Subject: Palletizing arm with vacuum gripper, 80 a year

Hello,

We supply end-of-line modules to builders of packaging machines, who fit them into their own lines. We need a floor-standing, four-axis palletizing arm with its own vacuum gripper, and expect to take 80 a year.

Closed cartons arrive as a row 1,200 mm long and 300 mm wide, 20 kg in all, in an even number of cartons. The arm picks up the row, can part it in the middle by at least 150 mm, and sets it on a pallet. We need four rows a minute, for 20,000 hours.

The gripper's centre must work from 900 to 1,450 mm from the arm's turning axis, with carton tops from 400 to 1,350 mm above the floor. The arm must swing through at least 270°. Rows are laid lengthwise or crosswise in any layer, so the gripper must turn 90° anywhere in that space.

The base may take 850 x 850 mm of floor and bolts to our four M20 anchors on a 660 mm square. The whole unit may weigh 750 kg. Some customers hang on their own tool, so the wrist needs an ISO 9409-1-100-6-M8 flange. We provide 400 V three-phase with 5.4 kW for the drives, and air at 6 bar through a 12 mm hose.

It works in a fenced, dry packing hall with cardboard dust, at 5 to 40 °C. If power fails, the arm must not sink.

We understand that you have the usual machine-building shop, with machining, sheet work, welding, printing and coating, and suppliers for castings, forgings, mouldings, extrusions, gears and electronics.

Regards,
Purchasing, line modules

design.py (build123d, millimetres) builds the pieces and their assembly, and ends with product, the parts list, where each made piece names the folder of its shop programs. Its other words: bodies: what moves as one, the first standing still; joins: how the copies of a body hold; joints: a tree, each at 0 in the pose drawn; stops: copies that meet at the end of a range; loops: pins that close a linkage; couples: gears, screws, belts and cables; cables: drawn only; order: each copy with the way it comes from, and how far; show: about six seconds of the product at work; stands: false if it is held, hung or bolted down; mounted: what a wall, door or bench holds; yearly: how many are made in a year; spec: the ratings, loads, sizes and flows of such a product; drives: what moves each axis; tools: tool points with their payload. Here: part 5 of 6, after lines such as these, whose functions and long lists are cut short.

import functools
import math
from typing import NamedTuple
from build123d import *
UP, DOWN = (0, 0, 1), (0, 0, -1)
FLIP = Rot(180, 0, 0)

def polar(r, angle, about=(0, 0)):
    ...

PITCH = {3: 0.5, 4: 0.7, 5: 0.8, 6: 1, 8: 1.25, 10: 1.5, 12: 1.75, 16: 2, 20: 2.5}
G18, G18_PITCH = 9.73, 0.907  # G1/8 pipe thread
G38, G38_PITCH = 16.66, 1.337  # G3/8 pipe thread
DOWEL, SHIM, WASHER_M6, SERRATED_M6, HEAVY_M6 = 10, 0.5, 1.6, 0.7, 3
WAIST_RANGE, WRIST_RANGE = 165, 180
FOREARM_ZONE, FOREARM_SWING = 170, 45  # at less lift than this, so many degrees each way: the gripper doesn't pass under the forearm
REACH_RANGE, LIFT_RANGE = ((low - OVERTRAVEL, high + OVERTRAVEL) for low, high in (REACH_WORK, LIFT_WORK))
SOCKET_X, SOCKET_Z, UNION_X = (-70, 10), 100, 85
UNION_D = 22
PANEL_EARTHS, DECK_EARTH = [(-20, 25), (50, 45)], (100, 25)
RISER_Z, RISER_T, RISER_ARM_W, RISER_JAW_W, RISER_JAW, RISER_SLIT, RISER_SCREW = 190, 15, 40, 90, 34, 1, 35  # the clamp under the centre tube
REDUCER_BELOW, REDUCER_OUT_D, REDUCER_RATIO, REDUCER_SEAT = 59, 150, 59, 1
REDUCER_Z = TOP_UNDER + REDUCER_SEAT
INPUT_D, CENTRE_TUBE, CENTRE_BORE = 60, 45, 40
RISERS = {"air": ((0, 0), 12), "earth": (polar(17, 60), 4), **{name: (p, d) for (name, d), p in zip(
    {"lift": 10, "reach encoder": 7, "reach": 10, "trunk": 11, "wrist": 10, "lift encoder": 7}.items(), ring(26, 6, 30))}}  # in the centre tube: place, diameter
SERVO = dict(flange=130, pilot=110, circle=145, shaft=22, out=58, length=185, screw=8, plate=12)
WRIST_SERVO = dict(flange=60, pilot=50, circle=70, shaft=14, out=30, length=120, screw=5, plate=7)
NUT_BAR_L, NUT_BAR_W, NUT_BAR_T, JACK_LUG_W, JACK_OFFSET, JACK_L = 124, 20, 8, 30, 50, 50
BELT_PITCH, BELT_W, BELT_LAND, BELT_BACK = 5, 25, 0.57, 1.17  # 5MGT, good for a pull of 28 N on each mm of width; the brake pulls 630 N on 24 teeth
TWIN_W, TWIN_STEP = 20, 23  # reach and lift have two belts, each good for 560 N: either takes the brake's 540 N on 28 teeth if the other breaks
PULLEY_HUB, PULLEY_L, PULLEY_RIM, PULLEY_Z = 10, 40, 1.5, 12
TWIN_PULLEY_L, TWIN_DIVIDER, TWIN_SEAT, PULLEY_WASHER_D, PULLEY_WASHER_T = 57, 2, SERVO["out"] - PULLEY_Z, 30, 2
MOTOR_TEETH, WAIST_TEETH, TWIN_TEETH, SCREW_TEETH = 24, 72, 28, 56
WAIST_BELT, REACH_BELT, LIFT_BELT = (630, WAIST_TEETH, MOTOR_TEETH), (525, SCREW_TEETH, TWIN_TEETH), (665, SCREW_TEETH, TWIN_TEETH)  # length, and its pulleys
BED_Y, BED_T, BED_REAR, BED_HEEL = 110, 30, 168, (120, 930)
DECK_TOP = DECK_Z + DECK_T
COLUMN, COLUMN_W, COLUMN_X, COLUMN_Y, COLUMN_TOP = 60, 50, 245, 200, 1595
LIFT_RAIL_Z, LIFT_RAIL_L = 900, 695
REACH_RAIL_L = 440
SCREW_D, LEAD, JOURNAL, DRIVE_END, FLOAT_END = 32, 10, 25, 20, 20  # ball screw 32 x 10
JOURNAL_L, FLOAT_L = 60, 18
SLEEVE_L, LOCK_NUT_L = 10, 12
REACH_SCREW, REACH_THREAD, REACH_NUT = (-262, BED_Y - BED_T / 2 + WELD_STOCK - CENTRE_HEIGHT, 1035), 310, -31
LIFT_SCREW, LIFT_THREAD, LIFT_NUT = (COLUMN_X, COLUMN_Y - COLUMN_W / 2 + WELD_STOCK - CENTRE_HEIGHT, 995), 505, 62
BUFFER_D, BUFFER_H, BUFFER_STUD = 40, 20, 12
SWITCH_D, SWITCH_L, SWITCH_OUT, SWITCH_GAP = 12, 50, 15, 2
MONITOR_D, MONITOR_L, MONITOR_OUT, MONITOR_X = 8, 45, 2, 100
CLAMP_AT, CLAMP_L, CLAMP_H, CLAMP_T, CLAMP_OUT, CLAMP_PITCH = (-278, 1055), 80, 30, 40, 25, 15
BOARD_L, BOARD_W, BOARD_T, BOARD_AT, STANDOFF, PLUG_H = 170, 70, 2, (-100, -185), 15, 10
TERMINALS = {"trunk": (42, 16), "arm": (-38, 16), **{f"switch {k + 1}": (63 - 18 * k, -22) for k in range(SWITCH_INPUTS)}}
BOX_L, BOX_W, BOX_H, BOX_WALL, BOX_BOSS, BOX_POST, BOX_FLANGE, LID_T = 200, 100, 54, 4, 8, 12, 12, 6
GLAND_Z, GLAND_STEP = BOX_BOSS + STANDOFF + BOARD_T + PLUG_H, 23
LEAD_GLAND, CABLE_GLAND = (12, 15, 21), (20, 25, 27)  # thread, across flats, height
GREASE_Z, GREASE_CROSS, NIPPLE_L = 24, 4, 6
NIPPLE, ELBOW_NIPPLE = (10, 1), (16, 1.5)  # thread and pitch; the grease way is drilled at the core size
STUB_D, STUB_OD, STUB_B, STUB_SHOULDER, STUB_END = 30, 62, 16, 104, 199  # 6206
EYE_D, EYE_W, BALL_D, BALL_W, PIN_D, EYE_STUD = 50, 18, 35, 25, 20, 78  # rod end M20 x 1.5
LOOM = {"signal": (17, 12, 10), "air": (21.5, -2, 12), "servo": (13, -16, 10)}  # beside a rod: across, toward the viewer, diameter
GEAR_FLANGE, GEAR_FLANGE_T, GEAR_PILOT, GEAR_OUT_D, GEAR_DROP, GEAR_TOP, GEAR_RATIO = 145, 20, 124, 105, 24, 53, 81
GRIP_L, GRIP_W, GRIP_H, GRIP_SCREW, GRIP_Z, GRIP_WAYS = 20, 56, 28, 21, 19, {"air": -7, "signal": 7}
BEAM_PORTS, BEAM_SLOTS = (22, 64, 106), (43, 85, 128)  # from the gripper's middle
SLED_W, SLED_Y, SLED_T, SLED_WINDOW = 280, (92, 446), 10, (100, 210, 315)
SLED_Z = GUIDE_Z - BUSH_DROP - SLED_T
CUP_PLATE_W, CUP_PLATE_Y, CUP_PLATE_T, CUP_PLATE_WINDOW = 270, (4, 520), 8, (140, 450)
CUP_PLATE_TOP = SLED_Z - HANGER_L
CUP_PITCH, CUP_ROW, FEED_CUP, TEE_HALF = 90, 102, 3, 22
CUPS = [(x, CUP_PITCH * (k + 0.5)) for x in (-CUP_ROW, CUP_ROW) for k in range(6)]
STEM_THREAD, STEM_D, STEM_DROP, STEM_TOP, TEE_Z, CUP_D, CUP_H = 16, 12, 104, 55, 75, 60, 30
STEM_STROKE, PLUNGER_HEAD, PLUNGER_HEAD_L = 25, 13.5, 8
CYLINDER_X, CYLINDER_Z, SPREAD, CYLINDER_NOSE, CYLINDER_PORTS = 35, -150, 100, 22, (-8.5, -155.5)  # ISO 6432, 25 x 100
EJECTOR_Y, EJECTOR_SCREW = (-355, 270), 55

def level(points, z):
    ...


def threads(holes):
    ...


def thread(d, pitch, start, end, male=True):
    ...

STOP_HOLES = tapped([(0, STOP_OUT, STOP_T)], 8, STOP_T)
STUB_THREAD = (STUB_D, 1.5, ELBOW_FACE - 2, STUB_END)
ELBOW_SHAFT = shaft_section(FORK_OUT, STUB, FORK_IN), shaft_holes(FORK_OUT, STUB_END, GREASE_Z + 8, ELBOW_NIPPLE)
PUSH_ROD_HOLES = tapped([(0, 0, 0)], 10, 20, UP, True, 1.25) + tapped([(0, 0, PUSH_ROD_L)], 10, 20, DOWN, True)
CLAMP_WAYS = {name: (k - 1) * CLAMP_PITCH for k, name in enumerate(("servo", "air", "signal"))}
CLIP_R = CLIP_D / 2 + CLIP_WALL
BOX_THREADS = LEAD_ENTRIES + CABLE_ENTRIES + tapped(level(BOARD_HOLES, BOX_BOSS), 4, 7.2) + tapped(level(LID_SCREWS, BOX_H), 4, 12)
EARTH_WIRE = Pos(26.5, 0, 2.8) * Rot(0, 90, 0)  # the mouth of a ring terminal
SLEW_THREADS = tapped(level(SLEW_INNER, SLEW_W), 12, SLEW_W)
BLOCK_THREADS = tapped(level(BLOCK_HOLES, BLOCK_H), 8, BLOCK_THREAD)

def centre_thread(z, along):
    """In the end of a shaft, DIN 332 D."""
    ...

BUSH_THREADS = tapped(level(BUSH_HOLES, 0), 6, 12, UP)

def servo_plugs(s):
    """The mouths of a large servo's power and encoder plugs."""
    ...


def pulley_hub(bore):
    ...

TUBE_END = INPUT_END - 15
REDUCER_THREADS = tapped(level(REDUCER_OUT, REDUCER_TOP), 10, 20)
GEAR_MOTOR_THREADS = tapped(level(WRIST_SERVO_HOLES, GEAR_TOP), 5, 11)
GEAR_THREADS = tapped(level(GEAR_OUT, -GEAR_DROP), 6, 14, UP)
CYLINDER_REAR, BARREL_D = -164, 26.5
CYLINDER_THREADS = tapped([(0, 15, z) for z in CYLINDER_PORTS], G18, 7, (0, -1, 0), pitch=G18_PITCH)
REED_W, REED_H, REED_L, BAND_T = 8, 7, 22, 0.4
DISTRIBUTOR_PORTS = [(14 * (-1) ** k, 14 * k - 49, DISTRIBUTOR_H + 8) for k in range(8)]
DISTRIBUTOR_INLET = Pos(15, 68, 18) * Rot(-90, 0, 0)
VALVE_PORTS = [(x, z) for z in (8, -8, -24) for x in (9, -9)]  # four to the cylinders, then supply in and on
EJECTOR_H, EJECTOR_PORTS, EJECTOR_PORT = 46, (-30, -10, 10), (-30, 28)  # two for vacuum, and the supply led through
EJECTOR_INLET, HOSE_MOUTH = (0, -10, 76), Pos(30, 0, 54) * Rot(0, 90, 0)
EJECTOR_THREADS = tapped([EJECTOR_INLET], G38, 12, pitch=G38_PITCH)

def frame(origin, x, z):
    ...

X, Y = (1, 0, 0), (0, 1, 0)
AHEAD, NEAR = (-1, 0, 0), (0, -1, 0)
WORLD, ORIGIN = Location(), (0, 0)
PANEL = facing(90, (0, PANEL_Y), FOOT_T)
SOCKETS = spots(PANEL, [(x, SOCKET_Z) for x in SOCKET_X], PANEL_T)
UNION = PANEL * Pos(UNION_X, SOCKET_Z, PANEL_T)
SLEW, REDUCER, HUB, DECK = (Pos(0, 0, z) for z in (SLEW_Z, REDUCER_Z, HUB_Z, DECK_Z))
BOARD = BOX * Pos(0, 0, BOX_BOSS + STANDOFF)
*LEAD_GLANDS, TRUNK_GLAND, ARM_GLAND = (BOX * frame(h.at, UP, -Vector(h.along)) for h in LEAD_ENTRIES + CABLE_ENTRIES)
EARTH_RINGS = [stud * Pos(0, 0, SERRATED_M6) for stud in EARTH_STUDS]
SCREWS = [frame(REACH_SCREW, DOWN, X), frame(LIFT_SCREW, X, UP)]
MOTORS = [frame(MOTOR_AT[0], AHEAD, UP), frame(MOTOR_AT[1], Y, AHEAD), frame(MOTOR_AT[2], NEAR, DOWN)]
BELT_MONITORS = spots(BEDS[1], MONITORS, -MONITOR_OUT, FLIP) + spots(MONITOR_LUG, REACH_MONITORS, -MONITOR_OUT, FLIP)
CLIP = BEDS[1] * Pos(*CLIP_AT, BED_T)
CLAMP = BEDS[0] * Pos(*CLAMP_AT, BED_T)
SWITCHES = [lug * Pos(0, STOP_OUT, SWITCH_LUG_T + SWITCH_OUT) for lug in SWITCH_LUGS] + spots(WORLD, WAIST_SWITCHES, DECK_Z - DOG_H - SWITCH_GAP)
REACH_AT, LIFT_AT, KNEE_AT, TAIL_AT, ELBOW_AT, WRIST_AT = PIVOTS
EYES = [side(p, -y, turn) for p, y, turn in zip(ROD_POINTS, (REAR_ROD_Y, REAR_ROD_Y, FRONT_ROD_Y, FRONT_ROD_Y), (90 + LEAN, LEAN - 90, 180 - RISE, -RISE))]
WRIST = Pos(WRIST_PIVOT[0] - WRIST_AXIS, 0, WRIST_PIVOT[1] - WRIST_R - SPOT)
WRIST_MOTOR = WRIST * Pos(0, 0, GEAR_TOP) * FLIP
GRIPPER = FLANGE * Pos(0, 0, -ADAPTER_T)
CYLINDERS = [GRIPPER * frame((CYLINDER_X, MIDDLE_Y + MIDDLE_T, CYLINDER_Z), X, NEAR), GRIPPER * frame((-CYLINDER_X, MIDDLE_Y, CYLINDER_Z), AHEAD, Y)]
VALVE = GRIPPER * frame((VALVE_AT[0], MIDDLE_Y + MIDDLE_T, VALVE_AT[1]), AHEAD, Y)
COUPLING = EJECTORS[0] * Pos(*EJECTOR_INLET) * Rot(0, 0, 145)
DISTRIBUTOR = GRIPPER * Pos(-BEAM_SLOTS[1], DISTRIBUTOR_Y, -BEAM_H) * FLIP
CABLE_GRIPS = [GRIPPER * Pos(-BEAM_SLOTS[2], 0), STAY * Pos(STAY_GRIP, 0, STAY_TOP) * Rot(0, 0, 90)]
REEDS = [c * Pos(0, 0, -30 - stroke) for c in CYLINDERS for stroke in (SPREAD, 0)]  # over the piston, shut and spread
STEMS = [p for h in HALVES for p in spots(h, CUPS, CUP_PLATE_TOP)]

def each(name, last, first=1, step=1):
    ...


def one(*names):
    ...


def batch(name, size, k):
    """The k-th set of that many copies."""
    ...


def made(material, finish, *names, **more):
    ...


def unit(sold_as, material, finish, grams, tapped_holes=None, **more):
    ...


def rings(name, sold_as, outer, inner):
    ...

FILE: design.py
def servo(name, sold_as, stator, rotor, shaft_end=()):
    return {f"{name} stator": unit(sold_as, "aluminium and electrical steel", "black paint", stator), f"{name} rotor": unit(sold_as, "steel", "bright steel", rotor, threads(shaft_end))}


def ball_screw(name, length, grams):
    sold_as = f"ball screw and nut 32 x 10, thread {length} long, 47.1 kN"
    return {f"{name} screw": unit(sold_as, "bearing steel", "bright steel", grams, thread(JOURNAL, 1.5, (0, 0, -JOURNAL_L), (0, 0, 17 - JOURNAL_L)) + threads(centre_thread(-JOURNAL_L - TWIN_SEAT, UP))),
            f"{name} nut": unit(sold_as, "bearing steel", "grey steel", 935)}


def guide(name, length, grams):
    sold_as = f"profile rail 30 with two carriages, {length} long, 38.7 kN each"
    return {f"{name} rail": unit(sold_as, "bearing steel", "ground steel", grams), f"{name} block": unit(sold_as, "bearing steel", "ground steel", 880, threads(BLOCK_THREADS))}


def pulley(teeth, bore, grams, belts=f"{BELT_W} mm belt"):
    hub, flanged = pulley_hub(bore) / 2, bore == SERVO["shaft"]
    metal = "steel" if flanged else "aluminium"
    return unit(f"timing pulley 5MGT, {teeth} teeth, {belts}, {'flanged' if flanged else 'plain'}, bore {bore} with keyway", metal, metal, grams,
                thread(5, PITCH[5], (0, hub, PULLEY_HUB / 2), (0, bore / 2, PULLEY_HUB / 2), False))


def belt(length, width=BELT_W):
    return unit(f"timing belt 5MGT, {width} wide, endless, {length} long, {length // BELT_PITCH} teeth", "rubber", "black rubber", round(0.0041 * width * length), flexible=True)


def pull_dowel(length):
    return unit(f"hardened dowel pin {DOWEL} m6 x {length} with a pulling thread, ISO 8735", "hardened steel", "ground steel", round(0.6 * length))


def nipple(m, pitch, grams):
    return unit(f"flush grease nipple M{m} x {pitch}, DIN 3405 A", "brass", "brass", grams, thread(m, pitch, (0, 0, -NIPPLE_L), (0, 0, 0)))


def sensor(sold_as, d, length, grams):
    return unit(sold_as, "brass", "nickel", grams, thread(d, 1, (0, 0, 5 - length), (0, 0, -1)))


def gland(m, cables, grams):
    """Body, seal and dome nut as one"""
    return unit(f"nylon cable gland M{m} x 1.5 for a tapped entry, without lock nut, for cables of {cables}, IP68", "pa6", "light grey plastic", grams, thread(m, 1.5, (0, 0, 0), (0, 0, -7)))


def nut_thread(d, pitch, height):
    return thread(d, pitch, (0, 0, 0), (0, 0, height), False)


S235, S355, DC01, C45, ALLOY, ALUMINIUM = "mild steel S235", "structural steel S355", "steel DC01", "steel C45", "alloy steel 42CrMo4", "aluminium 6061-T6"
YELLOW, RED, BLACK, ANODISED = "#f4c81e paint", "#e2604a paint", "blackened steel", "aluminium"
SLEWING_RING = "bolted crossed roller bearing 210 x 380 x 40, static 281 kN"
WAIST_REDUCER = "hollow cycloidal reducer 59:1, 980 N m, with centre tube"
GEARHEAD = "cycloidal reducer 81:1, 167 N m, with main bearings and motor flange"
ROD_END = "spherical rod end SA20, ISO 12240-4 series K, stud M20 x 1.5, 42.5 kN"
CYLINDER = "round air cylinder 25 x 100, magnetic piston, air cushions, 295 N at 6 bar"
BALL_BUSH = "housed linear ball bush 25, long, block 64 x 100 x 58, 1570 N"
STEM = "level compensator M16 x 1, 25 stroke, inside spring and fixed vacuum port, with flow valve and bellows suction cup 60, 95 N"
ENCLOSURE = "flanged die-cast aluminium enclosure 200 x 100 x 60 with gasketed lid, IP66, ordered with tapped entries 8 x M12 and 2 x M20"
TWIN = f"two {TWIN_W} mm belts"
EYE_THREAD = thread(PIN_D, 1.5, (EYE_STUD, 0, 0), (EYE_D / 2 + 6, 0, 0))
STANDARD = {  # cap screws are of class 12.9; every screw on the moving robot goes in with medium thread locker
    "ISO7380 M5x8": ["Cover screw"], "ISO7380 M6x16": ["Shell screw"], "ISO7089 M20": ["Anchor washer"],
    "ISO4762 M4x8": ["Board screw"], "ISO4762 M4x10": ["Connector screw", "Box screw"], "ISO4762 M4x16": ["Lid screw"], "ISO4762 M4x35": ["Valve screw"],
    "ISO4762 M5x10": ["Clip screw"], "ISO4762 M5x16": ["Wrist motor screw"], "ISO4762 M5x35": ["Gearhead screw"],
    "ISO4762 M6x10": ["Earth screw", "Bar screw"], "ISO4762 M6x12": ["Angle screw"], "ISO4762 M6x16": ["Retainer screw", "Bracket screw"],
    "ISO4762 M6x20": ["Cap screw", "Flange screw", "Slot screw", "Bush screw", "Grip screw"], "ISO4762 M6x25": ["Toe screw"], "ISO4762 M6x50": ["Clamp screw", "Riser screw"],
    "ISO4762 M8x16": ["Pulley end screw"], "ISO4762 M8x20": ["Hanger foot screw", "Stop pin screw"], "ISO4762 M8x25": ["Rail screw", "Block screw"], "ISO4762 M8x30": ["Motor screw", "Nut screw"],
    "ISO4762 M8x60": ["Column bolt"], "ISO4762 M10x20": ["Push rod screw"], "ISO4762 M10x35": ["Reducer screw", "Output screw"],
    "ISO4762 M12x30": ["Inner ring screw", "Ear screw"], "ISO4762 M12x35": ["Turret screw", "Column foot screw"], "ISO4762 M12x45": ["Outer ring screw"],
    "ISO10642 M6x30": ["Collar screw"], "ISO10642 M8x25": ["Adapter screw", "Hanger top screw"], "ISO10642 M8x35": ["Beam screw"], "ISO10642 M10x25": ["End screw"],
    "ISO4026 M5x6": ["Pulley set screw"], "ISO4035 M10x1.25": ["Piston nut"], "ISO4035 M20x1.5": ["Rod nut"],
    "ISO2338 6x20": ["Bar dowel"], "ISO2338 8x20": ["Flange dowel"], "ISO2338 10x28": ["Frame dowel"], "ISO2338 10x32": ["Turret dowel"], "ISO2338 10x40": ["Shell peg"],
    "BEARING 6004": ["Floating bearing outer", "Floating bearing inner"],
}
FINISHES = {"Shell screw": RED, "Retainer screw": BLACK, "End screw": BLACK,
            **dict.fromkeys(("Cover screw", "Rod nut", "Beam screw", "Collar screw", "Bush screw", "Hanger foot screw", "Angle screw"), "zinc steel")}

PIECES = {
    **made(S235, YELLOW, "Foot plate", "Pedestal post", "Top frame", "Top plate", "Cover lug", "Connector panel", "Motor plate", "Long leg", "Short leg",
           "Turret plate", "Lift column", "Side frame", "Reach bed", "Stop block", "Striker", "Switch lug", "Head block", "Reach table", "Crank cheek", "Reach cheek", "Reach nut plate",
           "Lift back", "Lift cheek", "Lift nut plate", "Front upright side", "Front upright face", "Rear upright side", "Rear upright face", "Fork liner", "Fork boss",
           "Forearm side", "Forearm back", "Forearm belly", "Short link", "Pivot hub", "Elbow plate", "Elbow hub", "Elbow retainer", "Wrist cheek", "Ear boss", "Wrist base",
           "Head cheek", "Head boss", "Stop socket", "Waist dog", "Jack lug", "Riser arm", "Guide column", "Guide bed", "Monitor lug", "Long gusset", "Short gusset", "Hose stay"),
    **made(DC01, YELLOW, "Front cover", "Rear cover"),
    **made(S355, YELLOW, "Rear rod", "Front rod", "Foot pin"),
    **made(C45, BLACK, "Turret hub", "Fixed block", "Floating block", "Screw sleeve", "Link spacer", "Seal ring", "Spacer tube", "Stub spacer", "End washer", "Tool flange", "Centring ring"),
    **made(S235, BLACK, "Bearing cap", "Nut bar", "Riser cap", "Pivot shim", "Slot bar"),
    **made(S355, BLACK, "Stop pin"),
    **made(DC01, BLACK, "Output shim"),
    **made(ALLOY, BLACK, "Foot shaft", "Lift shaft", "Knee shaft", "Pivot shaft", "Elbow shaft", "Rod pin", "Long rod pin"),
    **made(ALUMINIUM, ANODISED, "Adapter plate", "End plate", "Middle plate", "Rod collar", "Sled plate", "Hanger", "Cup plate", "Push rod"),
    **made("aluminium 6063-T6", ANODISED, "Gripper beam"),
    **made(S235, "zinc steel", "Push bracket"),
    **made("hardened shaft steel", "chrome", "Guide rod"),
    **made("ABS", RED, "Near shell", "Far shell", "Shell lug"),
    **made("FR4", "green plastic", "Junction board"),
    **{name: dict(bought=size, **({"finish": FINISHES[name]} if name in FINISHES else {})) for size, names in STANDARD.items() for name in names},

    "Anchor bolt": unit("floor anchor M20 with socket head", "steel", "zinc steel", 170),  # only what stands above the floor
    "Jack screw": unit(f"socket cap screw M8 x {JACK_L}, threaded to the head, 12.9", "steel", BLACK, 22, thread(8, PITCH[8], (0, 0, -JACK_L), (0, 0, 0))),
    "Bed bolt": unit("low head socket cap screw DIN 7984 M8 x 40, 8.8", "steel", BLACK, 17, thread(8, PITCH[8], (0, 0, -40), (0, 0, -18))),  # the motor slides up to its head
    "Bed dowel": pull_dowel(BED_T + 10), "Column dowel": pull_dowel(COLUMN_W + 10),  # drawn without that thread
    "Pulley washer": unit("large or penny washer M8, 8.4 x 30 x 2, zinc steel", "steel", "zinc steel", 10),
    "Stop bush": unit("buffer bush 30 x 50 x 25, polyurethane 92 Shore A", "rubber", "black rubber", 38),
    "Cable grip": unit("split clamp block with strain relief, for a hose of 12 and a cable of 10", "PP", "white plastic", 25),
    "Lead clip": unit("rubber-lined steel cable clip, loop of 8, 12 wide, for an M5 screw", "zinc steel", "zinc steel", 6),  # band and lining as one
    "Junction box": unit(ENCLOSURE, "aluminium", "grey paint", 590, threads(BOX_THREADS)),
    "Box lid": unit(ENCLOSURE, "aluminium", "grey paint", 180),  # without its gasket

    "Lead gland": gland(LEAD_GLAND[0], "3.5 to 7", 4), "Trunk gland": gland(CABLE_GLAND[0], "7 to 13", 13), "Arm gland": gland(CABLE_GLAND[0], "7 to 13", 13),
    "Rail cap": unit("hole cap 14 for a profile rail 30", "acetal (POM)", "light grey plastic", 0.7),
    "Bed foot screw": unit("low head socket cap screw DIN 7984 M12 x 25, 8.8", "steel", BLACK, 31, thread(12, PITCH[12], (0, 0, -25), (0, 0, 0))),
    "Distributor": unit("sensor and actuator distribution box, eight 5-pole M12 sockets with two signals each, 19-pole master socket, 24 V 2 A, IP67", "PA", "black plastic", 190),
    "Cylinder switch": unit("reed switch for a round cylinder, 24 V 100 mA", "PA", "black plastic", 5),
    "Switch band": unit("stainless steel band tie 6 x 0.4, for a switch on a cylinder of 25", "stainless steel", "bright steel", 2, flexible=True),
    "Earth washer": unit("serrated lock washer DIN 6798 A M6", "spring steel", "zinc steel", 0.4),  # pressed flat, without its teeth
    "Earth terminal": unit("insulated ring cable lug M6 for 4 mm2", "copper, tinned", "tin", 2),  # on a spot of bare steel
    "Loom clamp": unit("split cable clamp block for cables of 10, 12 and 10", "PP", "black plastic", 70),
    "Pin screw": unit("low head socket cap screw DIN 7984 M12 x 20, 8.8", "steel", BLACK, 27, thread(12, PITCH[12], (0, 0, -20), (0, 0, 0))),
    "Pin washer": unit("heavy washer DIN 7349 M12, 13 x 30 x 6", "steel", "zinc steel", 27),
    "Shell washer": unit("large or penny washer ISO7093 M6, 18 x 1.6, zinc steel", "steel", RED, 3),
    "Bar washer": unit("heavy washer DIN 7349 M6, 6.4 x 17 x 3", "steel", "zinc steel", 4.5),
    "Cable grommet": unit("split multi-cable grommet with strain relief, for a 50 hole, 8 cables", "rubber", "black rubber", 45),
    "Base connector": unit("heavy-duty connector, bulkhead housing 16B with keyed insert, 40 poles and earth, 500 V 16 A", "aluminium", "grey paint", 210),
    "Air union": unit("bulkhead push-in union M22 x 1.5, 12 mm tube, 10 bar", "brass", "nickel", 70, thread(UNION_D, 1.5, (0, 0, 0), (0, 0, -24))),
    "Union nut": unit("hex lock nut M22 x 1.5, 26 across flats, 5 high", "brass", "nickel", 9, nut_thread(UNION_D, 1.5, 5)),
    "Slewing ring outer": unit(SLEWING_RING, "bearing steel", "ground steel", 11895),
    "Slewing ring inner": unit(SLEWING_RING, "bearing steel", "ground steel", 9405, threads(SLEW_THREADS)),
    "Waist reducer case": unit(WAIST_REDUCER, "steel", "grey steel", 7300),
    "Waist reducer output": unit(WAIST_REDUCER, "steel", "ground steel", 10500, threads(REDUCER_THREADS)),
    "Waist reducer input": unit(WAIST_REDUCER, "steel", "ground steel", 1700),
    **servo("Servo", "AC servo motor 130 frame, 400 V 1.5 kW, 4.8 N m at 3000 rpm, 24 V spring brake 12 N m, absolute encoder, thermal protector", 6300, 2100,
            centre_thread(SERVO["out"], DOWN)),
    **servo("Lift servo", "AC servo motor 130 frame, 400 V 2 kW, 6.4 N m at 3000 rpm, 24 V spring brake 12 N m, absolute encoder, thermal protector", 6900, 2400,
            centre_thread(SERVO["out"], DOWN)),
    **servo("Wrist servo", "AC servo motor 60 frame, 400 V 400 W, 1.27 N m at 3000 rpm, 24 V spring brake 1.3 N m, absolute encoder, thermal protector", 1350, 400),
    "Motor pulley": pulley(MOTOR_TEETH, SERVO["shaft"], 190),
    **{name: pulley(TWIN_TEETH, SERVO["shaft"], 430, TWIN) for name in ("Reach motor pulley", "Lift motor pulley")},
    **{name: pulley(SCREW_TEETH, DRIVE_END, 720, TWIN) for name in ("Screw pulley", "Lift screw pulley")},
    "Waist pulley": pulley(WAIST_TEETH, INPUT_D, 620),
    "Waist belt": belt(WAIST_BELT[0]), "Reach belt": belt(REACH_BELT[0], TWIN_W), "Lift belt": belt(LIFT_BELT[0], TWIN_W),
    # The robot is craned by all four eyes, on a spreader and with its shells off. Its centre of mass lies between them; each front eye takes 230 kg.
    "Front eye": unit("eye bolt DIN580 M12, 340 kg, steel C15E, zinc-plated", "forged steel C15E", "zinc steel", 180, thread(12, PITCH[12], (0, 0, -20.5), (0, 0, 0))),
    "Lifting eye": unit("eye bolt DIN580 M16, 700 kg, steel C15E, zinc-plated", "forged steel C15E", "zinc steel", 273, thread(16, 2, (0, 0, -27), (0, 0, 0))),
    "Buffer": unit("stop buffer 40 x 20, hard polyurethane, 20 kN, stud M8", "rubber", "black rubber", 50, thread(8, PITCH[8], (0, 0, -BUFFER_STUD), (0, 0, 0))),  # polyurethane on a steel stud
    "Limit switch": sensor("inductive proximity switch M12 x 1, range 4, 24 V 10 mA, normally closed", SWITCH_D, SWITCH_L, 30),
    "Switch nut": unit("hex lock nut M12 x 1, 17 across flats, 4 high", "brass", "nickel", 5, nut_thread(SWITCH_D, 1, 4)),
    "Belt monitor": sensor("photoelectric sensor M8 x 1 with background suppression, range 30, 24 V 10 mA", MONITOR_D, MONITOR_L, 18),
    "Monitor nut": unit("hex lock nut M8 x 1, 13 across flats, 4 high", "brass", "nickel", 3, nut_thread(MONITOR_D, 1, 4)),
    "Standoff": unit("male-female hexagon standoff M4 x 15 + 6, 7 across flats, brass", "brass", "brass", 5,
                     thread(4, PITCH[4], (0, 0, -6), (0, 0, 0)) + thread(4, PITCH[4], (0, 0, STANDOFF), (0, 0, STANDOFF - 9), False)),
    **guide("Reach", REACH_RAIL_L, 1970), **guide("Lift", LIFT_RAIL_L, 3110),
    **ball_screw("Reach", REACH_THREAD, 2060), **ball_screw("Lift", LIFT_THREAD, 3210),
    **rings("Thrust bearing", "angular contact ball bearing 7305 B 2RS, 25 x 62 x 17, 26 kN, for pairs", 135, 95),
    **rings("Link bearing", "ball bearing 6007 2RS, 35 x 62 x 14", 90, 65),
    **rings("Elbow bearing", "ball bearing 6206 2RS, 30 x 62 x 16", 110, 90),
    "Screw lock nut": unit("precision lock nut M25 x 1.5, 40 x 12", "steel", BLACK, 70, nut_thread(JOURNAL, 1.5, LOCK_NUT_L)),
    "Elbow lock nut": unit("self-locking shaft nut KM6, M30 x 1.5", "steel", BLACK, 43, nut_thread(STUB_D, 1.5, 7)),
    "Circlip": unit("retaining ring for a shaft of 20, 1.2 thick", "spring steel", "blackened spring steel", 1.3),
    "Taper cup": unit("taper roller bearing 32007, 35 x 62 x 18", "bearing steel", "ground steel", 75),
    "Taper cone": unit("taper roller bearing 32007, 35 x 62 x 18", "bearing steel", "ground steel", 150),
    "Pivot seal": unit("rotary shaft seal 45 x 62 x 8, type A, nbr", "rubber", "black rubber", 22),  # its lip points out, and lets spent grease past
    "Grease nipple": nipple(*NIPPLE, 6), "Elbow nipple": nipple(*ELBOW_NIPPLE, 15),
    "Rear rod end": unit(ROD_END, "zinc steel", "zinc steel", 246, EYE_THREAD),
    "Front rod end": unit(ROD_END, "zinc steel", YELLOW, 246, EYE_THREAD),
    "Rod end ball": unit(ROD_END, "bearing steel", "chrome", 94),
    "Cable tie": unit("cable tie 7.6 x 200, nylon, 540 N", "pa66", "white plastic", 3, flexible=True),
    "Wrist gearhead case": unit(GEARHEAD, "steel", "grey steel", 2000, threads(GEAR_MOTOR_THREADS)),
    "Wrist gearhead output": unit(GEARHEAD, "steel", "ground steel", 2300, threads(GEAR_THREADS)),
    "Wrist gearhead input": unit(GEARHEAD, "steel", "ground steel", 170),
    "Slot nut": unit("T-slot nut for profile, slot 8, M6, slide-in, steel", "steel", "zinc steel", 12, thread(6, 1, (0, 0, 0), (0, 0, -5.5), False)),
    "Angle bracket": unit("die-cast angle bracket 40 x 40 x 28 for profile, slot 8", "aluminium", "aluminium", 32),
    "Cylinder barrel": unit(CYLINDER, "stainless steel 304 and aluminium", "aluminium", 213, thread(CYLINDER_NOSE, 1.5, (0, 0, 0), (0, 0, 22)) + threads(CYLINDER_THREADS)),
    "Cylinder rod": unit(CYLINDER, "stainless steel", "chrome", 137, thread(10, 1.25, (0, 0, 28), (0, 0, 50))),
    "Cylinder nut": unit("hex lock nut M22 x 1.5, 27 across flats, 6 high", "steel", "zinc steel", 12, nut_thread(CYLINDER_NOSE, 1.5, 6)),
    "Push-in fitting": unit("compact straight push-in union G1/8 for 6 mm tube", "brass", "nickel", 14, thread(G18, G18_PITCH, (0, 0, 0), (0, 0, -5))),
    "Spread valve": unit("pneumatic solenoid valve 5/3, centre closed, two coils with manual overrides, on a manifold with push-in ports and exhaust throttles, 24 V DC 3 W", "aluminium", "black plastic", 230),
    "Ejector": unit("multi-stage vacuum ejector with latching supply valve, release valve and vacuum switch, 24 V DC 4 W", "aluminium", "aluminium", 420, threads(EJECTOR_THREADS)),
    "Hose coupling": unit("swivelling push-in elbow G3/8 with strainer, 12 mm tube", "PBT and brass", "#2a86dc plastic", 60, thread(G38, G38_PITCH, (0, 0, 0), (0, 0, -9))),
    "Port plug": unit("blanking cap G3/8 with sealing ring", "PBT", "#2a86dc plastic", 18, thread(G38, G38_PITCH, (0, 0, 0), (0, 0, -9))),
    "Bush block": unit(BALL_BUSH, "aluminium", "aluminium", 640, threads(BUSH_THREADS)),
    "Ball bush": unit(BALL_BUSH, "bearing steel", "black plastic", 330),
    "Cup stem": unit(STEM, "brass", "brass", 50, thread(STEM_THREAD, 1, (0, 0, -CUP_PLATE_T), (0, 0, 26)) + thread(G18, G18_PITCH, (0, 0, STEM_TOP), (0, 0, STEM_TOP - 9), False)),
    "Cup plunger": unit(STEM, "stainless steel", "bright steel", 90),
    "Suction cup": unit(STEM, "rubber", "black rubber", 20, flexible=True),
    "Stem nut": unit("hex lock nut M16 x 1, 21 across flats, 8 high", "brass", "nickel", 12, nut_thread(STEM_THREAD, 1, 8)),
    "Stem tee": unit("push-in branch tee G1/8, 10 mm tube", "PBT and brass", "white plastic", 24, thread(G18, G18_PITCH, (0, 0, 0), (0, 0, -7))),
    "Feed cross": unit("push-in triple branch G1/8, 10 mm tube", "PBT and brass", "white plastic", 30, thread(G18, G18_PITCH, (0, 0, 0), (0, 0, -7))),
    "Tube plug": unit("blanking plug for push-in fittings, 10 mm", "PBT", "white plastic", 2),
}
PIECES["Stop block"]["threads"] = threads(STOP_HOLES)
PIECES["Push rod"]["threads"] = threads(PUSH_ROD_HOLES)
PIECES["Elbow shaft"]["threads"] = thread(STUB_D, STUB_THREAD[1], (0, 0, STUB_THREAD[2]), (0, 0, STUB_END)) + threads(ELBOW_SHAFT[1])


def hub_side(k):
    """What sits in the link at pivot k."""
    return [f"Pivot hub-{k}", *batch("Taper cup", 2, k), *batch("Pivot seal", 2, k)]


SHAFTS = [*one("Foot shaft", "Lift shaft", "Knee shaft", "Pivot shaft", "Elbow shaft"), "Pivot shaft-2"]
NIPPLES = [*each("Grease nipple", 4), "Elbow nipple-1", "Grease nipple-5"]


def shaft_side(k):
    """What is clamped in the fork at pivot k."""
    return [SHAFTS[k - 1], NIPPLES[k - 1], *[copy for name in ("Taper cone", "Seal ring") for copy in batch(name, 2, k)], *[f"{name}-{k}" for name in ("Spacer tube", "End washer", "End screw")]]


ROD_PINS = ["Foot pin-1", "Rod pin-1", "Long rod pin-1", "Rod pin-2"]
PIN_SCREWS = each("Pin screw", 6) + ["Ear screw-1"]


def rod_pin_set(k):
    return [ROD_PINS[k - 1], f"Rod end ball-{k}", *[copy for n in {k, k + 3 * (k > 1)} for copy in (f"Pin washer-{n}", PIN_SCREWS[n - 1])]]


ON_MOTORS, ON_SCREWS = one("Motor pulley", "Reach motor pulley", "Lift motor pulley"), one("Screw pulley", "Lift screw pulley")
POSTS = one("Guide column", "Lift column")


def pulley_end(k):
    return [f"Pulley washer-{k}", f"Pulley end screw-{k}"]


def fork_bosses(k):
    return [f"Head boss-{k}", f"Fork boss-{k}"]


def screw_set(name, k):
    """What turns with a ball screw."""
    return [f"{name} screw-1", ON_SCREWS[k - 1], f"Pulley set screw-{4 + k}", *batch("Thrust bearing inner", 2, k),
            *[f"{part}-{k}" for part in ("Screw sleeve", "Screw lock nut", "Floating bearing inner", "Circlip")]]


def sled(k):
    return [f"{name}-{k}" for name in ("Sled plate", "Cup plate", "Push bracket", "Cylinder rod")] + [
        copy for name, size in (("Bush block", 4), ("Ball bush", 4), ("Bush screw", 16), ("Bracket screw", 2), ("Hanger", 4), ("Hanger top screw", 4), ("Hanger foot screw", 4),
                                ("Cup stem", 12), ("Stem nut", 12), ("Stem tee", 10), ("Feed cross", 2), ("Tube plug", 4)) for copy in batch(name, size, k)]


def upright(name, k):
    return [*each(f"{name} upright side", 2), *each(f"{name} upright face", 2), *batch("Fork liner", 2, k), *fork_bosses(k)]


def lots(*sets):
    return [copy for name, count in sets for copy in each(name, count)]


BODIES = {
    "pedestal": one("Foot plate"),
    "turret": one("Slewing ring inner", "Waist reducer output", "Output shim", "Turret hub", "Turret plate", "Guide bed", "Reach bed", "Lift servo stator", "Floating block", "Head block",
                  "Bed dowel", "Column dowel", "Junction board", "Junction box", "Box lid", "Trunk gland", "Arm gland", "Cable grommet", "Loom clamp", "Monitor lug", "Lead clip", "Clip screw",
                  "Waist dog", "Near shell", "Far shell")
    + POSTS + ["Motor plate-2", "Motor plate-3", "Servo stator-2", "Earth washer-3", "Earth terminal-3", "Earth screw-3", "Jack lug-2"]
    + each("Motor screw", 12, 5) + each("Nut bar", 6, 3) + each("Jack screw", 3, 2) + lots(("Stop block", 6), ("Buffer", 6), ("Front eye", 2))
    + lots(("Inner ring screw", 16), ("Output screw", 8), ("Turret dowel", 2), ("Turret screw", 6), ("Short leg", 2), ("Side frame", 2), ("Lifting eye", 2), ("Reach belt", 2), ("Lift belt", 2),
           ("Frame dowel", 6), ("Bed foot screw", 12), ("Column foot screw", 8), ("Toe screw", 6), ("Box screw", 4), ("Lid screw", 4), ("Lead gland", 8), ("Rail cap", 30),
           ("Switch lug", 4), ("Limit switch", 4), ("Switch nut", 8), ("Belt monitor", 4), ("Monitor nut", 4), ("Clamp screw", 2), ("Standoff", 4), ("Board screw", 4),
           ("Reach rail", 2), ("Lift rail", 2), ("Rail screw", 30), ("Fixed block", 2), ("Thrust bearing outer", 4), ("Bearing cap", 2), ("Cap screw", 8), ("Floating bearing outer", 2),
           ("Bed bolt", 6), ("Column bolt", 6), ("Shell lug", 2), ("Shell peg", 2), ("Shell washer", 8), ("Shell screw", 8)),
    "waist rotor": one("Servo rotor", "Motor pulley", "Pulley set screw"),
    "waist input": [*one("Waist reducer input", "Waist pulley"), "Pulley set screw-4"],
    "reach rotor": ["Servo rotor-2", ON_MOTORS[1], "Pulley set screw-2", *pulley_end(3)],
    "reach screw": screw_set("Reach", 1) + pulley_end(4),
    "lift rotor": ["Lift servo rotor-1", ON_MOTORS[2], "Pulley set screw-3", *pulley_end(1)],
    "lift screw": screw_set("Lift", 2) + pulley_end(2),
    "reach carriage": one("Reach table", "Crank cheek", "Reach cheek", "Reach nut plate", "Long gusset", "Short gusset", "Reach nut", "Striker", "Link spacer", "Pivot shim")
    + shaft_side(1) + rod_pin_set(1) + lots(("Reach block", 4), ("Block screw", 16), ("Nut screw", 6), ("Link bearing inner", 2)),
    "lift carriage": one("Lift back", "Head cheek", "Lift cheek", "Lift nut plate", "Lift nut") + each("Striker", 3, 2) + shaft_side(2) + ["Pivot shim-2"]
    + each("Lift block", 4) + batch("Block screw", 16, 2) + batch("Nut screw", 6, 2),
    "front upright": upright("Front", 1) + hub_side(1) + shaft_side(5) + each("Elbow bearing inner", 2) + one("Stub spacer", "Elbow lock nut"),
    "rear upright": upright("Rear", 2) + hub_side(2) + hub_side(3) + shaft_side(4),
    "short links": each("Short link", 2) + each("Link bearing outer", 2) + shaft_side(3),
    "forearm": each("Forearm side", 2) + one("Forearm back", "Forearm belly") + hub_side(4) + hub_side(5) + hub_side(6),
    "elbow plate": one("Elbow plate", "Elbow hub", "Elbow retainer") + each("Elbow bearing outer", 2) + each("Retainer screw", 6) + rod_pin_set(2) + rod_pin_set(3),
    "rear rod": one("Rear rod") + lots(("Rear rod end", 2), ("Rod nut", 2), ("Cable tie", 4)),
    "front rod": one("Front rod") + each("Front rod end", 2) + each("Rod nut", 4, 3) + each("Cable tie", 7, 5),
    "wrist": one("Wrist base", "Wrist gearhead case", "Wrist servo stator", "Hose stay") + ["Cable grip-2"] + fork_bosses(3) + shaft_side(6) + rod_pin_set(4)
    + lots(("Wrist cheek", 2), ("Ear boss", 2), ("Gearhead screw", 8), ("Wrist motor screw", 4), ("Grip screw", 2)),
    "wrist rotor": one("Wrist servo rotor", "Wrist gearhead input"),
    "gripper": one("Wrist gearhead output", "Tool flange", "Flange dowel", "Centring ring", "Adapter plate", "Middle plate", "Spread valve", "Hose coupling", "Port plug", "Cable grip", "Distributor")
    + lots(("Flange screw", 8), ("Adapter screw", 6), ("Gripper beam", 2), ("Slot bar", 4), ("Bar dowel", 2), ("Bar washer", 8), ("Bar screw", 8), ("Slot nut", 10), ("Slot screw", 16),
           ("Cylinder switch", 4), ("Switch band", 4), ("End plate", 2), ("Beam screw", 12), ("Rod collar", 4), ("Collar screw", 16),
           ("Guide rod", 2), ("Angle bracket", 2), ("Angle screw", 4), ("Cylinder barrel", 2), ("Cylinder nut", 2), ("Push-in fitting", 4), ("Valve screw", 2), ("Ejector", 2)),
    "near sled": sled(1) + each("Piston nut", 2),
    "far sled": sled(2) + one("Push rod", "Push rod screw") + ["Piston nut-3"],
    **{f"cup {k}": [f"Cup plunger-{k}", f"Suction cup-{k}"] for k in range(1, len(STEMS) + 1)},
}


def joined(how, host, *guests):
    return [[guest, host, how] for guest in guests]


def box_welds(name, k, hubs):
    sides, faces, bosses, liners = each(f"{name} upright side", 2), each(f"{name} upright face", 2), fork_bosses(k), batch("Fork liner", 2, k)
    return [[*liners, "weld"]] + [weld for s, liner, boss in zip(sides, liners[::-1], bosses) for weld in joined("weld", s, *faces, boss, *hubs) + joined("weld", liner, *faces, boss)]


JOINS = [  # MIG: a butt weld from both sides between a fork's two liners, a plug weld behind the foot pin, fillets elsewhere
    *joined("weld", "Foot plate-1", *each("Pedestal post", 4), "Connector panel-1"),
    *joined("weld", "Top frame-1", *each("Pedestal post", 4), *each("Cover lug", 4)),
    *joined("weld", "Top plate-1", "Top frame-1", *each("Long leg", 2), "Stop socket-1"),
    *joined("weld", "Motor plate-1", *each("Long leg", 2), "Jack lug-1"),
    ["Riser arm-1", "Connector panel-1", "weld"], ["Waist dog-1", "Turret plate-1", "weld"],
    *joined("weld", "Reach bed-1", *each("Motor plate", 3, 2), *each("Short leg", 2), "Monitor lug-1"),
    ["Short leg-1", "Motor plate-2", "weld"], *joined("weld", "Motor plate-3", "Short leg-2", "Jack lug-2"),
    *joined("weld", "Guide bed-1", *each("Stop block", 2), *each("Switch lug", 2)),
    *joined("weld", "Side frame-1", *each("Switch lug", 4, 3)),
    *[weld for k, post in enumerate(POSTS, 1) for weld in joined("weld", post, f"Side frame-{k}", *batch("Stop block", 2, k + 1))],
    *joined("weld", "Reach table-1", *one("Crank cheek", "Reach cheek", "Reach nut plate", "Long gusset", "Short gusset", "Striker")),
    *joined("weld", "Reach nut plate-1", *one("Long gusset", "Short gusset")),
    ["Foot pin-1", "Crank cheek-1", "weld"],
    *joined("weld", "Lift back-1", *one("Head cheek", "Lift cheek", "Lift nut plate"), *each("Striker", 3, 2)),
    ["Lift nut plate-1", "Lift cheek-1", "weld"],
    *box_welds("Front", 1, ["Pivot hub-1"]), *box_welds("Rear", 2, ["Pivot hub-2", "Pivot hub-3"]),
    *[weld for s in each("Forearm side", 2) for weld in joined("weld", s, *one("Forearm back", "Forearm belly"), *each("Pivot hub", 6, 4))],
    ["Elbow hub-1", "Elbow plate-1", "weld"],
    *[weld for k in (1, 2) for weld in joined("weld", f"Wrist cheek-{k}", "Wrist base-1", fork_bosses(3)[k - 1], f"Ear boss-{k}")],
    *[fit for k in range(1, 7) for fit in joined("press", *hub_side(k))],
    *[[f"Link bearing outer-{k}", f"Short link-{k}", "press"] for k in (1, 2)],
    *joined("press", "Elbow hub-1", *each("Elbow bearing outer", 2)),
    *[[f"Floating bearing inner-{k}", f"{name} screw-1", "press"] for k, name in ((1, "Reach"), (2, "Lift"))],
    *[[f"Circlip-{k}", f"{name} screw-1", "snap"] for k, name in ((1, "Reach"), (2, "Lift"))],
    *joined("press", "Turret hub-1", *each("Turret dowel", 2)), *joined("press", "Turret plate-1", *each("Frame dowel", 6)),
    *[[f"Bar dowel-{k}", f"Slot bar-{k}", "press"] for k in (1, 2)],
    *[fit for k in (1, 2) for fit in joined("press", f"Reach rail-{k}", *batch("Rail cap", 6, k)) + joined("press", f"Lift rail-{k}", *each("Rail cap", 12 + 9 * k, 4 + 9 * k))],
    ["Cable grommet-2", "Riser arm-1", "clamp"],
    ["Cable grommet-1", "Turret plate-1", "press"], ["Flange dowel-1", "Tool flange-1", "press"], ["Stop bush-1", "Stop pin-1", "press"],
    *[tie for k in range(1, 5) for tie in joined("tie", f"Switch band-{k}", f"Cylinder barrel-{(k + 1) // 2}", f"Cylinder switch-{k}")],
    ["Bed dowel-1", "Reach bed-1", "press"], ["Column dowel-1", "Lift column-1", "press"],
    *[join for k, name in ((1, "Near"), (2, "Far")) for join in ([f"Shell peg-{k}", POSTS[k - 1], "press"], [f"Shell lug-{k}", f"{name} shell-1", "glue"])],
    *joined("tie", "Rear rod-1", *each("Cable tie", 4)), *joined("tie", "Front rod-1", *each("Cable tie", 7, 5)),
    *[[f"Tube plug-{2 * k + n}", f"Stem tee-{5 * k + end}", "press"] for k in range(4) for n, end in ((1, 1), (2, 5))],  # pushed in, and gripped by the tee's collet
]


def at(place):
    return tuple(place.position)


def axis_of(place):
    return tuple(place.z_axis.direction)


def hinge(name, on, moves, place, **more):
    return dict(name=name, type="hinge", on=on, moves=moves, at=at(place), axis=axis_of(place), **more)


def slide(name, on, moves, place, axis, travel, **more):
    return dict(name=name, type="slide", on=on, moves=moves, at=at(place), axis=axis, range=travel, **more)


def loop(first, second, place):
    return dict(between=[first, second], at=at(place), axis=Y)


JOINTS = [
    hinge("waist", "pedestal", "turret", SLEW, range=(-WAIST_RANGE, WAIST_RANGE)),
    slide("reach", "turret", "reach carriage", REACH_AT, AHEAD, REACH_RANGE),
    slide("lift", "turret", "lift carriage", LIFT_AT, UP, LIFT_RANGE),
    hinge("front foot", "reach carriage", "front upright", REACH_AT),
    hinge("short link", "reach carriage", "short links", REACH_AT),
    hinge("rear foot", "lift carriage", "rear upright", LIFT_AT),
    hinge("elbow", "front upright", "forearm", ELBOW_AT),
    hinge("elbow plate", "front upright", "elbow plate", ELBOW_AT),
    hinge("rear rod", "reach carriage", "rear rod", EYES[0]),  # the rods' ends are ball joints, and let each rod roll a few degrees
    hinge("front rod", "elbow plate", "front rod", EYES[2]),
    hinge("wrist pivot", "forearm", "wrist", WRIST_AT),
    hinge("wrist", "wrist", "gripper", WRIST, range=(-WRIST_RANGE, WRIST_RANGE), after={"lift": FOREARM_ZONE}),
    slide("near spread", "gripper", "near sled", CYLINDERS[0], NEAR, (0, SPREAD)),
    slide("far spread", "gripper", "far sled", CYLINDERS[1], Y, (0, SPREAD)),
    *[slide(f"cup {k + 1}", ("near sled", "far sled")[k // len(CUPS)], f"cup {k + 1}", stem, UP, (0, STEM_STROKE), holds_by="load") for k, stem in enumerate(STEMS)],
    hinge("waist input", "pedestal", "waist input", REDUCER),
    hinge("waist rotor", "pedestal", "waist rotor", MOTORS[0]),
    hinge("reach screw", "turret", "reach screw", SCREWS[0]),
    hinge("reach rotor", "turret", "reach rotor", MOTORS[1]),
    hinge("lift screw", "turret", "lift screw", SCREWS[1]),
    hinge("lift rotor", "turret", "lift rotor", MOTORS[2]),
    hinge("wrist rotor", "wrist", "wrist rotor", WRIST),
]
LOOPS = [loop("rear upright", "forearm", TAIL_AT), loop("short links", "rear upright", KNEE_AT), loop("rear rod", "elbow plate", EYES[1]), loop("front rod", "wrist", EYES[3])]
COUPLES = [
    dict(follows="waist input", drive="waist", ratio=-REDUCER_RATIO, between=one("Waist reducer input", "Waist reducer output"), unit=True),
    dict(follows="waist rotor", drive="waist input", between=one("Motor pulley", "Waist pulley"), belt="Waist belt-1"),
    dict(follows="reach screw", drive="reach", ratio=360 / LEAD, between=one("Reach screw", "Reach nut"), unit=True),
    *[dict(follows="reach rotor", drive="reach screw", between=[ON_MOTORS[1], ON_SCREWS[0]], belt=twin) for twin in each("Reach belt", 2)],
    dict(follows="lift screw", drive="lift", ratio=-360 / LEAD, between=one("Lift screw", "Lift nut"), unit=True),
    *[dict(follows="lift rotor", drive="lift screw", between=[ON_MOTORS[2], ON_SCREWS[1]], belt=twin) for twin in each("Lift belt", 2)],
    dict(follows="wrist rotor", drive="wrist", ratio=GEAR_RATIO, between=one("Wrist gearhead input", "Wrist gearhead output"), unit=True),
]
STOPS_MET = [dict(joint=joint, at=value, between=pair) for joint, value, pair in (
    ("reach", REACH_RANGE[1], ["Striker-1", "Buffer-1"]), ("reach", REACH_RANGE[0], ["Striker-1", "Buffer-2"]),
    *[("lift", value, [f"Striker-{k}", buffer]) for k in (2, 3) for value, buffer in zip(LIFT_RANGE, batch("Buffer", 2, k))],
    *[(f"cup {k}", value, [f"Cup plunger-{k}", f"Cup stem-{k}"]) for k in range(1, len(STEMS) + 1) for value in (0, STEM_STROKE)],
    *[(joint, value, [f"Cylinder rod-{k}", f"Cylinder barrel-{k}"]) for k, joint in ((1, "near spread"), (2, "far spread")) for value in (0, SPREAD)])]
DRIVES = [
    dict(joint="waist", by=one("Servo stator", "Servo rotor"), rated=600, peak=600, speed=100, brake=True),  # 4.8 N m x 3 x 59, at 72%; the drive is held to this, to spare the fork seams
    dict(joint="reach", by=["Servo stator-2", "Servo rotor-2"], rated=5000, peak=12000, speed=200, brake=True),  # 4.8 N m x 2 on a lead of 10, at 85%
    dict(joint="lift", by=one("Lift servo stator", "Lift servo rotor"), rated=6800, peak=15000, speed=200, brake=True),  # 6.4 N m x 2 on a lead of 10, at 85%
    dict(joint="wrist", by=one("Wrist servo stator", "Wrist servo rotor"), rated=75, peak=200, speed=200, brake=True),  # 1.27 N m x 81, at 75%
    *[dict(joint=joint, by=[f"Cylinder barrel-{k}", f"Cylinder rod-{k}"], rated=247, peak=295, speed=200, brake=False) for k, joint in ((1, "near spread"), (2, "far spread"))],
]


# ---------------------------------------------------------------- cables and tubes
def run(body, d, *way, place=WORLD):
    """A fixed run of cable through corners, each rounded to 3.5 diameters."""
    way = [(place * Pos(*p)).position for p in way]
    heads = [(b - a).normalized() for a, b in zip(way, way[1:])]
    points = [(way[0], heads[0])]
    for corner, before, after in zip(way[1:], heads, heads[1:]):
        cut = 3.5 * d * math.tan(math.radians(before.get_angle(after)) / 2)
        points += [(corner - before * cut, before), (corner + after * cut, after)] if cut > 1 else [(corner, after)]
    return [[body, tuple(p), tuple(h)] for p, h in points + [(way[-1], heads[-1])]]


def cable(d, finish, *runs):
    """runs: (body, corners) or (body, corners, place); between two runs the cable hangs free."""
    return dict(d=d, finish=finish, through=[point for body, way, *place in runs for point in run(body, d, *way, place=(place or [WORLD])[0])])


def into(place, length, *before):
    """Corners that end straight in a plug; its z points out."""
    return [*before, at(place * Pos(0, 0, length)), at(place)]


def plug(motor, k):
    return MOTORS[motor] * Pos(*servo_plugs(SERVO)[k]) * Rot(-90, 0, 0)


def pin_of(socket, v):
    return SOCKETS[socket] * Pos(0, v, -18) * FLIP


def terminal(name):
    return BOARD * Pos(*TERMINALS[name], BOARD_T + 10)


def riser(start, name, height, *onward):
    """From the base connector through the clamp in the pedestal, and up the reducer's centre tube to the turret's grommet.
    Between the two it twists over 630, and is bowed out for slack."""
    (x, y), z, mouth = RISERS[name][0], start.position.Z, REDUCER_Z + TUBE_END - 20
    bow = [(2.5 * x, 2.5 * y - 20, (RISER_Z + mouth) / 2 + rise) for rise in (0, 30)]
    return [("pedestal", [at(start), at(start * Pos(0, 0, 70)), (x, y, z), (x, y, RISER_Z + 30)]), ("pedestal", bow), ("turret", [(x, y, mouth), (x, y, height), *onward])]


def clamped(name):
    """Corners up through the clamp on the near bed, and out past the reach carriage."""
    return [at(CLAMP * Pos(CLAMP_WAYS[name], rise, CLAMP_OUT + out)) for rise, out in ((-45, 0), (35, 0), (90, 45))]


def loom(name):
    """In a slack bow from the clamp to the rear rod, up that, over the elbow and along the front rod."""
    across, out, _ = LOOM[name]
    bow = [(x, 85 - CLAMP_WAYS[name], 215) for x in (-130, -60)]
    twist = [(s, *polar(math.hypot(across, out) + 5, math.degrees(math.atan2(out, -across)) + turn)) for s, turn in ((70, 170), (110, 170), (160, 115), (210, 60))]
    return [("reach carriage", bow, REACH_AT), ("rear rod", twist + [(s, -across - lift, out) for s, lift in ((270, 0), (820, 0), (870, 22), (1000, 22))], EYES[0]),
            ("front rod", [(s, -across - lift, out) for s, lift in ((-45, 85), (45, 12), (110, 0), (770, 0))], EYES[2])]


def gripped(k, name):
    """Corners straight through a cable grip."""
    return [at(CABLE_GRIPS[k] * Pos(way * (GRIP_L / 2 + 2), GRIP_WAYS[name], GRIP_Z)) for way in (-1, 1)]


def wrist_loop(name, ahead, *onward):
    """From the grip on the wrist to the one on the gripper, straight under it, in a bow that stands free ahead of the cheeks.
    The bow is over 700 long; half a turn of the gripper, either way, takes 600."""
    bow = [(-ahead, GRIP_WAYS[name] - 12, z) for z in (105, 95)]
    return [("wrist", gripped(1, name)), ("wrist", [(x, -GRIP_WAYS[name] - 23, 250) for x in (150 - ahead, 140 - ahead)], WRIST), ("wrist", bow, WRIST),
            ("gripper", [gripped(0, name)[0], *onward])]


def on_gripper(*way):
    return [at(GRIPPER * Pos(*p)) for p in way]


def down_the_gap(k, n, z=-80):
    """From an ejector's port across its beam and down between the beams."""
    y, (x, height) = EJECTOR_Y[k] + EJECTOR_PORTS[n], EJECTOR_PORT
    return on_gripper((BEAM_SLOTS[1] + x, y, height), (0, y, height), (0, y, z))


def valve_port(n):
    return VALVE * Pos(*VALVE_PORTS[n], 34)


def vacuum_line(k, n, x):
    """Down through the sled plate's window, and in a slack loop to the row of cups at x."""
    way, z = 2 * k - 1, CUP_PLATE_TOP + TEE_Z
    window, feed = way * (SLED_WINDOW[2] + SPREAD / 2), way * CUPS[FEED_CUP][1]
    return cable(10, BLUE, ("gripper", down_the_gap(k, n) + on_gripper((x / 4, window, -190), (x / 4, window, SLED_Z))),
                 (("near sled", "far sled")[k], on_gripper((x / 4, way * 480, z + 80), (x / 4, way * 480, z), (x / 4, feed, z), (x - math.copysign(TEE_HALF, x), feed, z))))


def sensor_lead(k, rear, *way, out=38):
    """From a sensor through its gland to its plug on the board."""
    entry = LEAD_GLANDS[k - 1]
    return cable(4, RUBBER, ("turret", [*into(rear * FLIP, 22)[::-1], *way, at(entry * Pos(0, 0, out)), at(entry * Pos(0, 0, -13)), at(terminal(f"switch {k}"))]))


def over_gland(k, z):
    return (*at(LEAD_GLANDS[k - 1] * Pos(0, 0, 38))[:2], z)


def switch_rear(k):
    return SWITCHES[k] * Pos(0, 0, -SWITCH_L)


def monitor_rear(k):
    return BELT_MONITORS[k] * Pos(0, 0, -MONITOR_L)


def reach_monitor_lead(k):
    """Down through the clip behind the belts, and across the turret plate."""
    x, y, _ = at(CLIP * Pos(2 - 4 * k, 0, CLIP_R))
    top, lane, out = at(monitor_rear(2 + k))[2] + 22, -216 - 6 * k, 38 + 6 * k
    return sensor_lead(8 - k, monitor_rear(2 + k), (x, y, top), (x, y, 912), (lane, -70, 912), (lane, -190, 912), (lane, BOARD_AT[1] - BOX_W / 2 - out, DECK_TOP + GLAND_Z), out=out)


def waist_lead(k, v):
    rear, pin = switch_rear(k), pin_of(1, v)
    return cable(4, RUBBER, ("pedestal", into(pin, 45, at(rear), (*at(rear)[:2], pin.position.Z))))


def gripper_lead(port, d, drop, *way, beside=0):
    """From a device to its socket on the distributor; beside: its place in a plug for two leads."""
    return cable(d, RUBBER, ("gripper", into(DISTRIBUTOR * Pos(*DISTRIBUTOR_PORTS[port]) * Pos(0, beside), drop, *way)))


def reed_lead(k, port, drop, rise, *way):
    return gripper_lead(port, 3, drop, *into(REEDS[k] * frame((-(BARREL_D + REED_H) / 2, REED_W / 2, -7), X, Y), rise)[::-1], *on_gripper(*way))


RUBBER, WHITE, BLUE, EARTH = "black rubber", "white plastic", "#2a86dc plastic", "#9cc42a plastic"
HOSE_RISE = at(COUPLING * HOSE_MOUTH * Pos(0, 0, 46))
COIL = VALVE * Pos(0, 52, 44)
EARTH_WIRES = [r * EARTH_WIRE for r in EARTH_RINGS]

# The robot works inside a fence. The cabinet stands apart, with the air's filter, regulator and lock-out valve, and feeds two rails. Its stop button and the
# fence's door switch make the four drives brake, open their two safe-torque-off channels, and cut the four brakes and both coils of the spread valve.
# That closes its centre and traps the air: each cylinder holds its sled with 247 N or more, against the 65 N of the hardest stop by the waist's drive,
# and about 230 N if power fails in a swing and the waist's brake grips with 2,124 N m. The air stays on,
# and the ejectors' latching valves keep the packs held. For service, the valve's manual overrides vent the cylinders once the air is locked out.
#   400 V three-phase, fused 16 A: four servo drives.   24 V DC, 5 A: brakes, and the junction board through its 2 A fuse.
#   waist, reach and lift motors: drives 1 to 3, 4 x 1.5 mm2 (4.5 A, 14 A peak) with a brake pair (0.8 A), from connector 1;
#     their encoders: the drives' serial inputs, from connector 2.
#   wrist motor, brake and encoder: drive 4, one hybrid cable, 4 x 0.75 mm2 (1.4 A, 4.5 A peak) with a brake pair (0.3 A), from connector 1.
#   two limit switches of the waist: connector 2, to drive 1's limit inputs.
#   four limit switches of the slides and four belt monitors: junction board, then the trunk cable (20 x 0.25 mm2) to the drives' and the controller's inputs.
#   gripper, twelve signals on the distributor's eight sockets: 1 and 2, vacuum and release of each ejector; 3, the spread valve's two coils; 4, both vacuum
#     switches, on a plug for two leads; 5 to 8, the four cylinder switches. The arm cable (14 x 0.25 mm2) takes each on its own core, with 24 V and ground,
#     to the board. That joins the two ejectors' commands, and the trunk cable leads on to four outputs and six inputs of the controller.
#   earth, 4 mm2: connector 1 to the pedestal, and from there past the slewing ring to the turret; each motor has its own earth core.
#   air, 6 bar: union, white hose, near ejector's top inlet, its supply port, spread valve, far ejector's supply port.
# All cables that rise through the waist are torsion cables for 360 degrees a metre. Each is drawn as its jacket, without its cores and plugs
CABLES = [
    cable(10, RUBBER, ("pedestal", into(plug(0, 0), 60, at(pin_of(0, 30)), at(pin_of(0, 30) * Pos(0, 0, 70)), (-80, 60, 160), (-100, -150, 250)))),
    cable(7, RUBBER, ("pedestal", into(plug(0, 1), 45, at(pin_of(1, 30)), at(pin_of(1, 30) * Pos(0, 0, 70)), (-200, -135, 250)))),
    cable(4, EARTH, ("pedestal", into(pin_of(0, -39), 25, *into(EARTH_WIRES[0], 30)[::-1], at(PANEL * Pos(SOCKET_X[0], PANEL_EARTHS[0][1], -43))))),
    cable(4, EARTH, *riser(EARTH_WIRES[1], "earth", 892, *into(EARTH_WIRES[2], 25, (48, DECK_EARTH[1], 892)))),
    cable(10, RUBBER, *riser(pin_of(0, 10), "reach", 900, *into(plug(1, 0), 45, (-219, 40, 900)))),
    cable(7, RUBBER, *riser(pin_of(1, 10), "reach encoder", 912, *into(plug(1, 1), 33, (-142, 50, 912)))),
    cable(10, RUBBER, *riser(pin_of(0, -10), "lift", 905, *into(plug(2, 0), 45, (-104, 70, 905), (-104, 220, 905)))),
    cable(7, RUBBER, *riser(pin_of(1, -10), "lift encoder", 930, *into(plug(2, 1), 34, (-93, 65, 930), (-93, 180, 930)))),
    cable(11, RUBBER, *riser(pin_of(1, -30), "trunk", 898, (-11, -74, 898), (66, -98, 892), *into(TRUNK_GLAND, 66), at(terminal("trunk")))),
    cable(10, RUBBER, *riser(pin_of(0, -30), "wrist", 935, (-215, -45, 935), (-215, -190, 935), (-293, -190, 935), *clamped("servo")), *loom("servo"),
          ("wrist", into(WRIST_MOTOR * Pos(0, 0, -WRIST_SERVO["length"] - 10) * FLIP, 62, at(WRIST * Pos(50, -8, 240))))),
    cable(12, WHITE, *riser(UNION * Pos(0, 0, -24) * FLIP, "air", 955, (-190, -30, 955), (-190, -205, 955), (-278, -205, 955), *clamped("air")), *loom("air"),
          *wrist_loop("air", 372, *on_gripper((-74, GRIP_WAYS["air"], GRIP_Z), (-70, -245, GRIP_Z)), (*HOSE_RISE[:2], at(GRIPPER)[2] + GRIP_Z), HOSE_RISE, at(COUPLING * HOSE_MOUTH))),
    cable(10, RUBBER, ("turret", [at(terminal("arm")), at(ARM_GLAND * Pos(0, 0, 63)), *clamped("signal")]), *loom("signal"),
          *wrist_loop("signal", 358, *into(DISTRIBUTOR * DISTRIBUTOR_INLET, 45, *on_gripper(
              *level([(-94, GRIP_WAYS["signal"]), (-58, -40), (-56, -135), (0, -178), (0, -232)], GRIP_Z), (0, -232, -94), (-70, -115, -97))))),
    waist_lead(4, 0), waist_lead(5, 20),
    sensor_lead(1, switch_rear(2), (145, -273, 916), over_gland(1, 916)), sensor_lead(2, switch_rear(3), (130, -273, 922), over_gland(2, 922)),
    sensor_lead(3, switch_rear(1), (57, -273, 928), over_gland(3, 928)), sensor_lead(6, switch_rear(0), over_gland(6, 940)),
    *[sensor_lead(k + 4, monitor_rear(k), (x, -40, 916), (x, -150, 916), (x, -273, z), over_gland(k + 4, z)) for k, (x, z) in enumerate(((45, 934), (30, 940)))],
    reach_monitor_lead(0), reach_monitor_lead(1),
    gripper_lead(0, 5, 22, *on_gripper((75, 225, 30), (75, 195, 30), (0, 195, 30), (0, 195, -118))),
    gripper_lead(1, 5, 34, *on_gripper((75, -310, 30), (75, -255, 30), (0, -255, 30), (0, -255, -107), (0, -70, -107), (-10, 60, -130))),
    gripper_lead(3, 4, 44, *on_gripper((95, 225, 30), (95, 185, 30), (0, 185, 30), (0, 185, -100), (-125, 160, -100), (-125, 100, -140)), beside=-2.5),
    gripper_lead(3, 4, 44, *on_gripper((95, -310, 30), (95, -246, 30), (0, -246, 30), (0, -246, -100), (8, -200, -100), (8, -70, -100), (0, 45, -140)), beside=2.5),
    gripper_lead(2, 5, 22, *into(COIL, 25)[::-1], *on_gripper((55, -12, -120))),
    reed_lead(0, 4, 14, 36), reed_lead(1, 6, 14, 46), reed_lead(2, 5, 30, 36, (-50, -70, -110), (-84, 0, -126)), reed_lead(3, 7, 14, 42, (-58, -70, -104)),
    cable(8, BLUE, ("gripper", into(valve_port(4), 100, *down_the_gap(0, 2, -92), *on_gripper((20, 46, -92), (80, 46, -110))))),
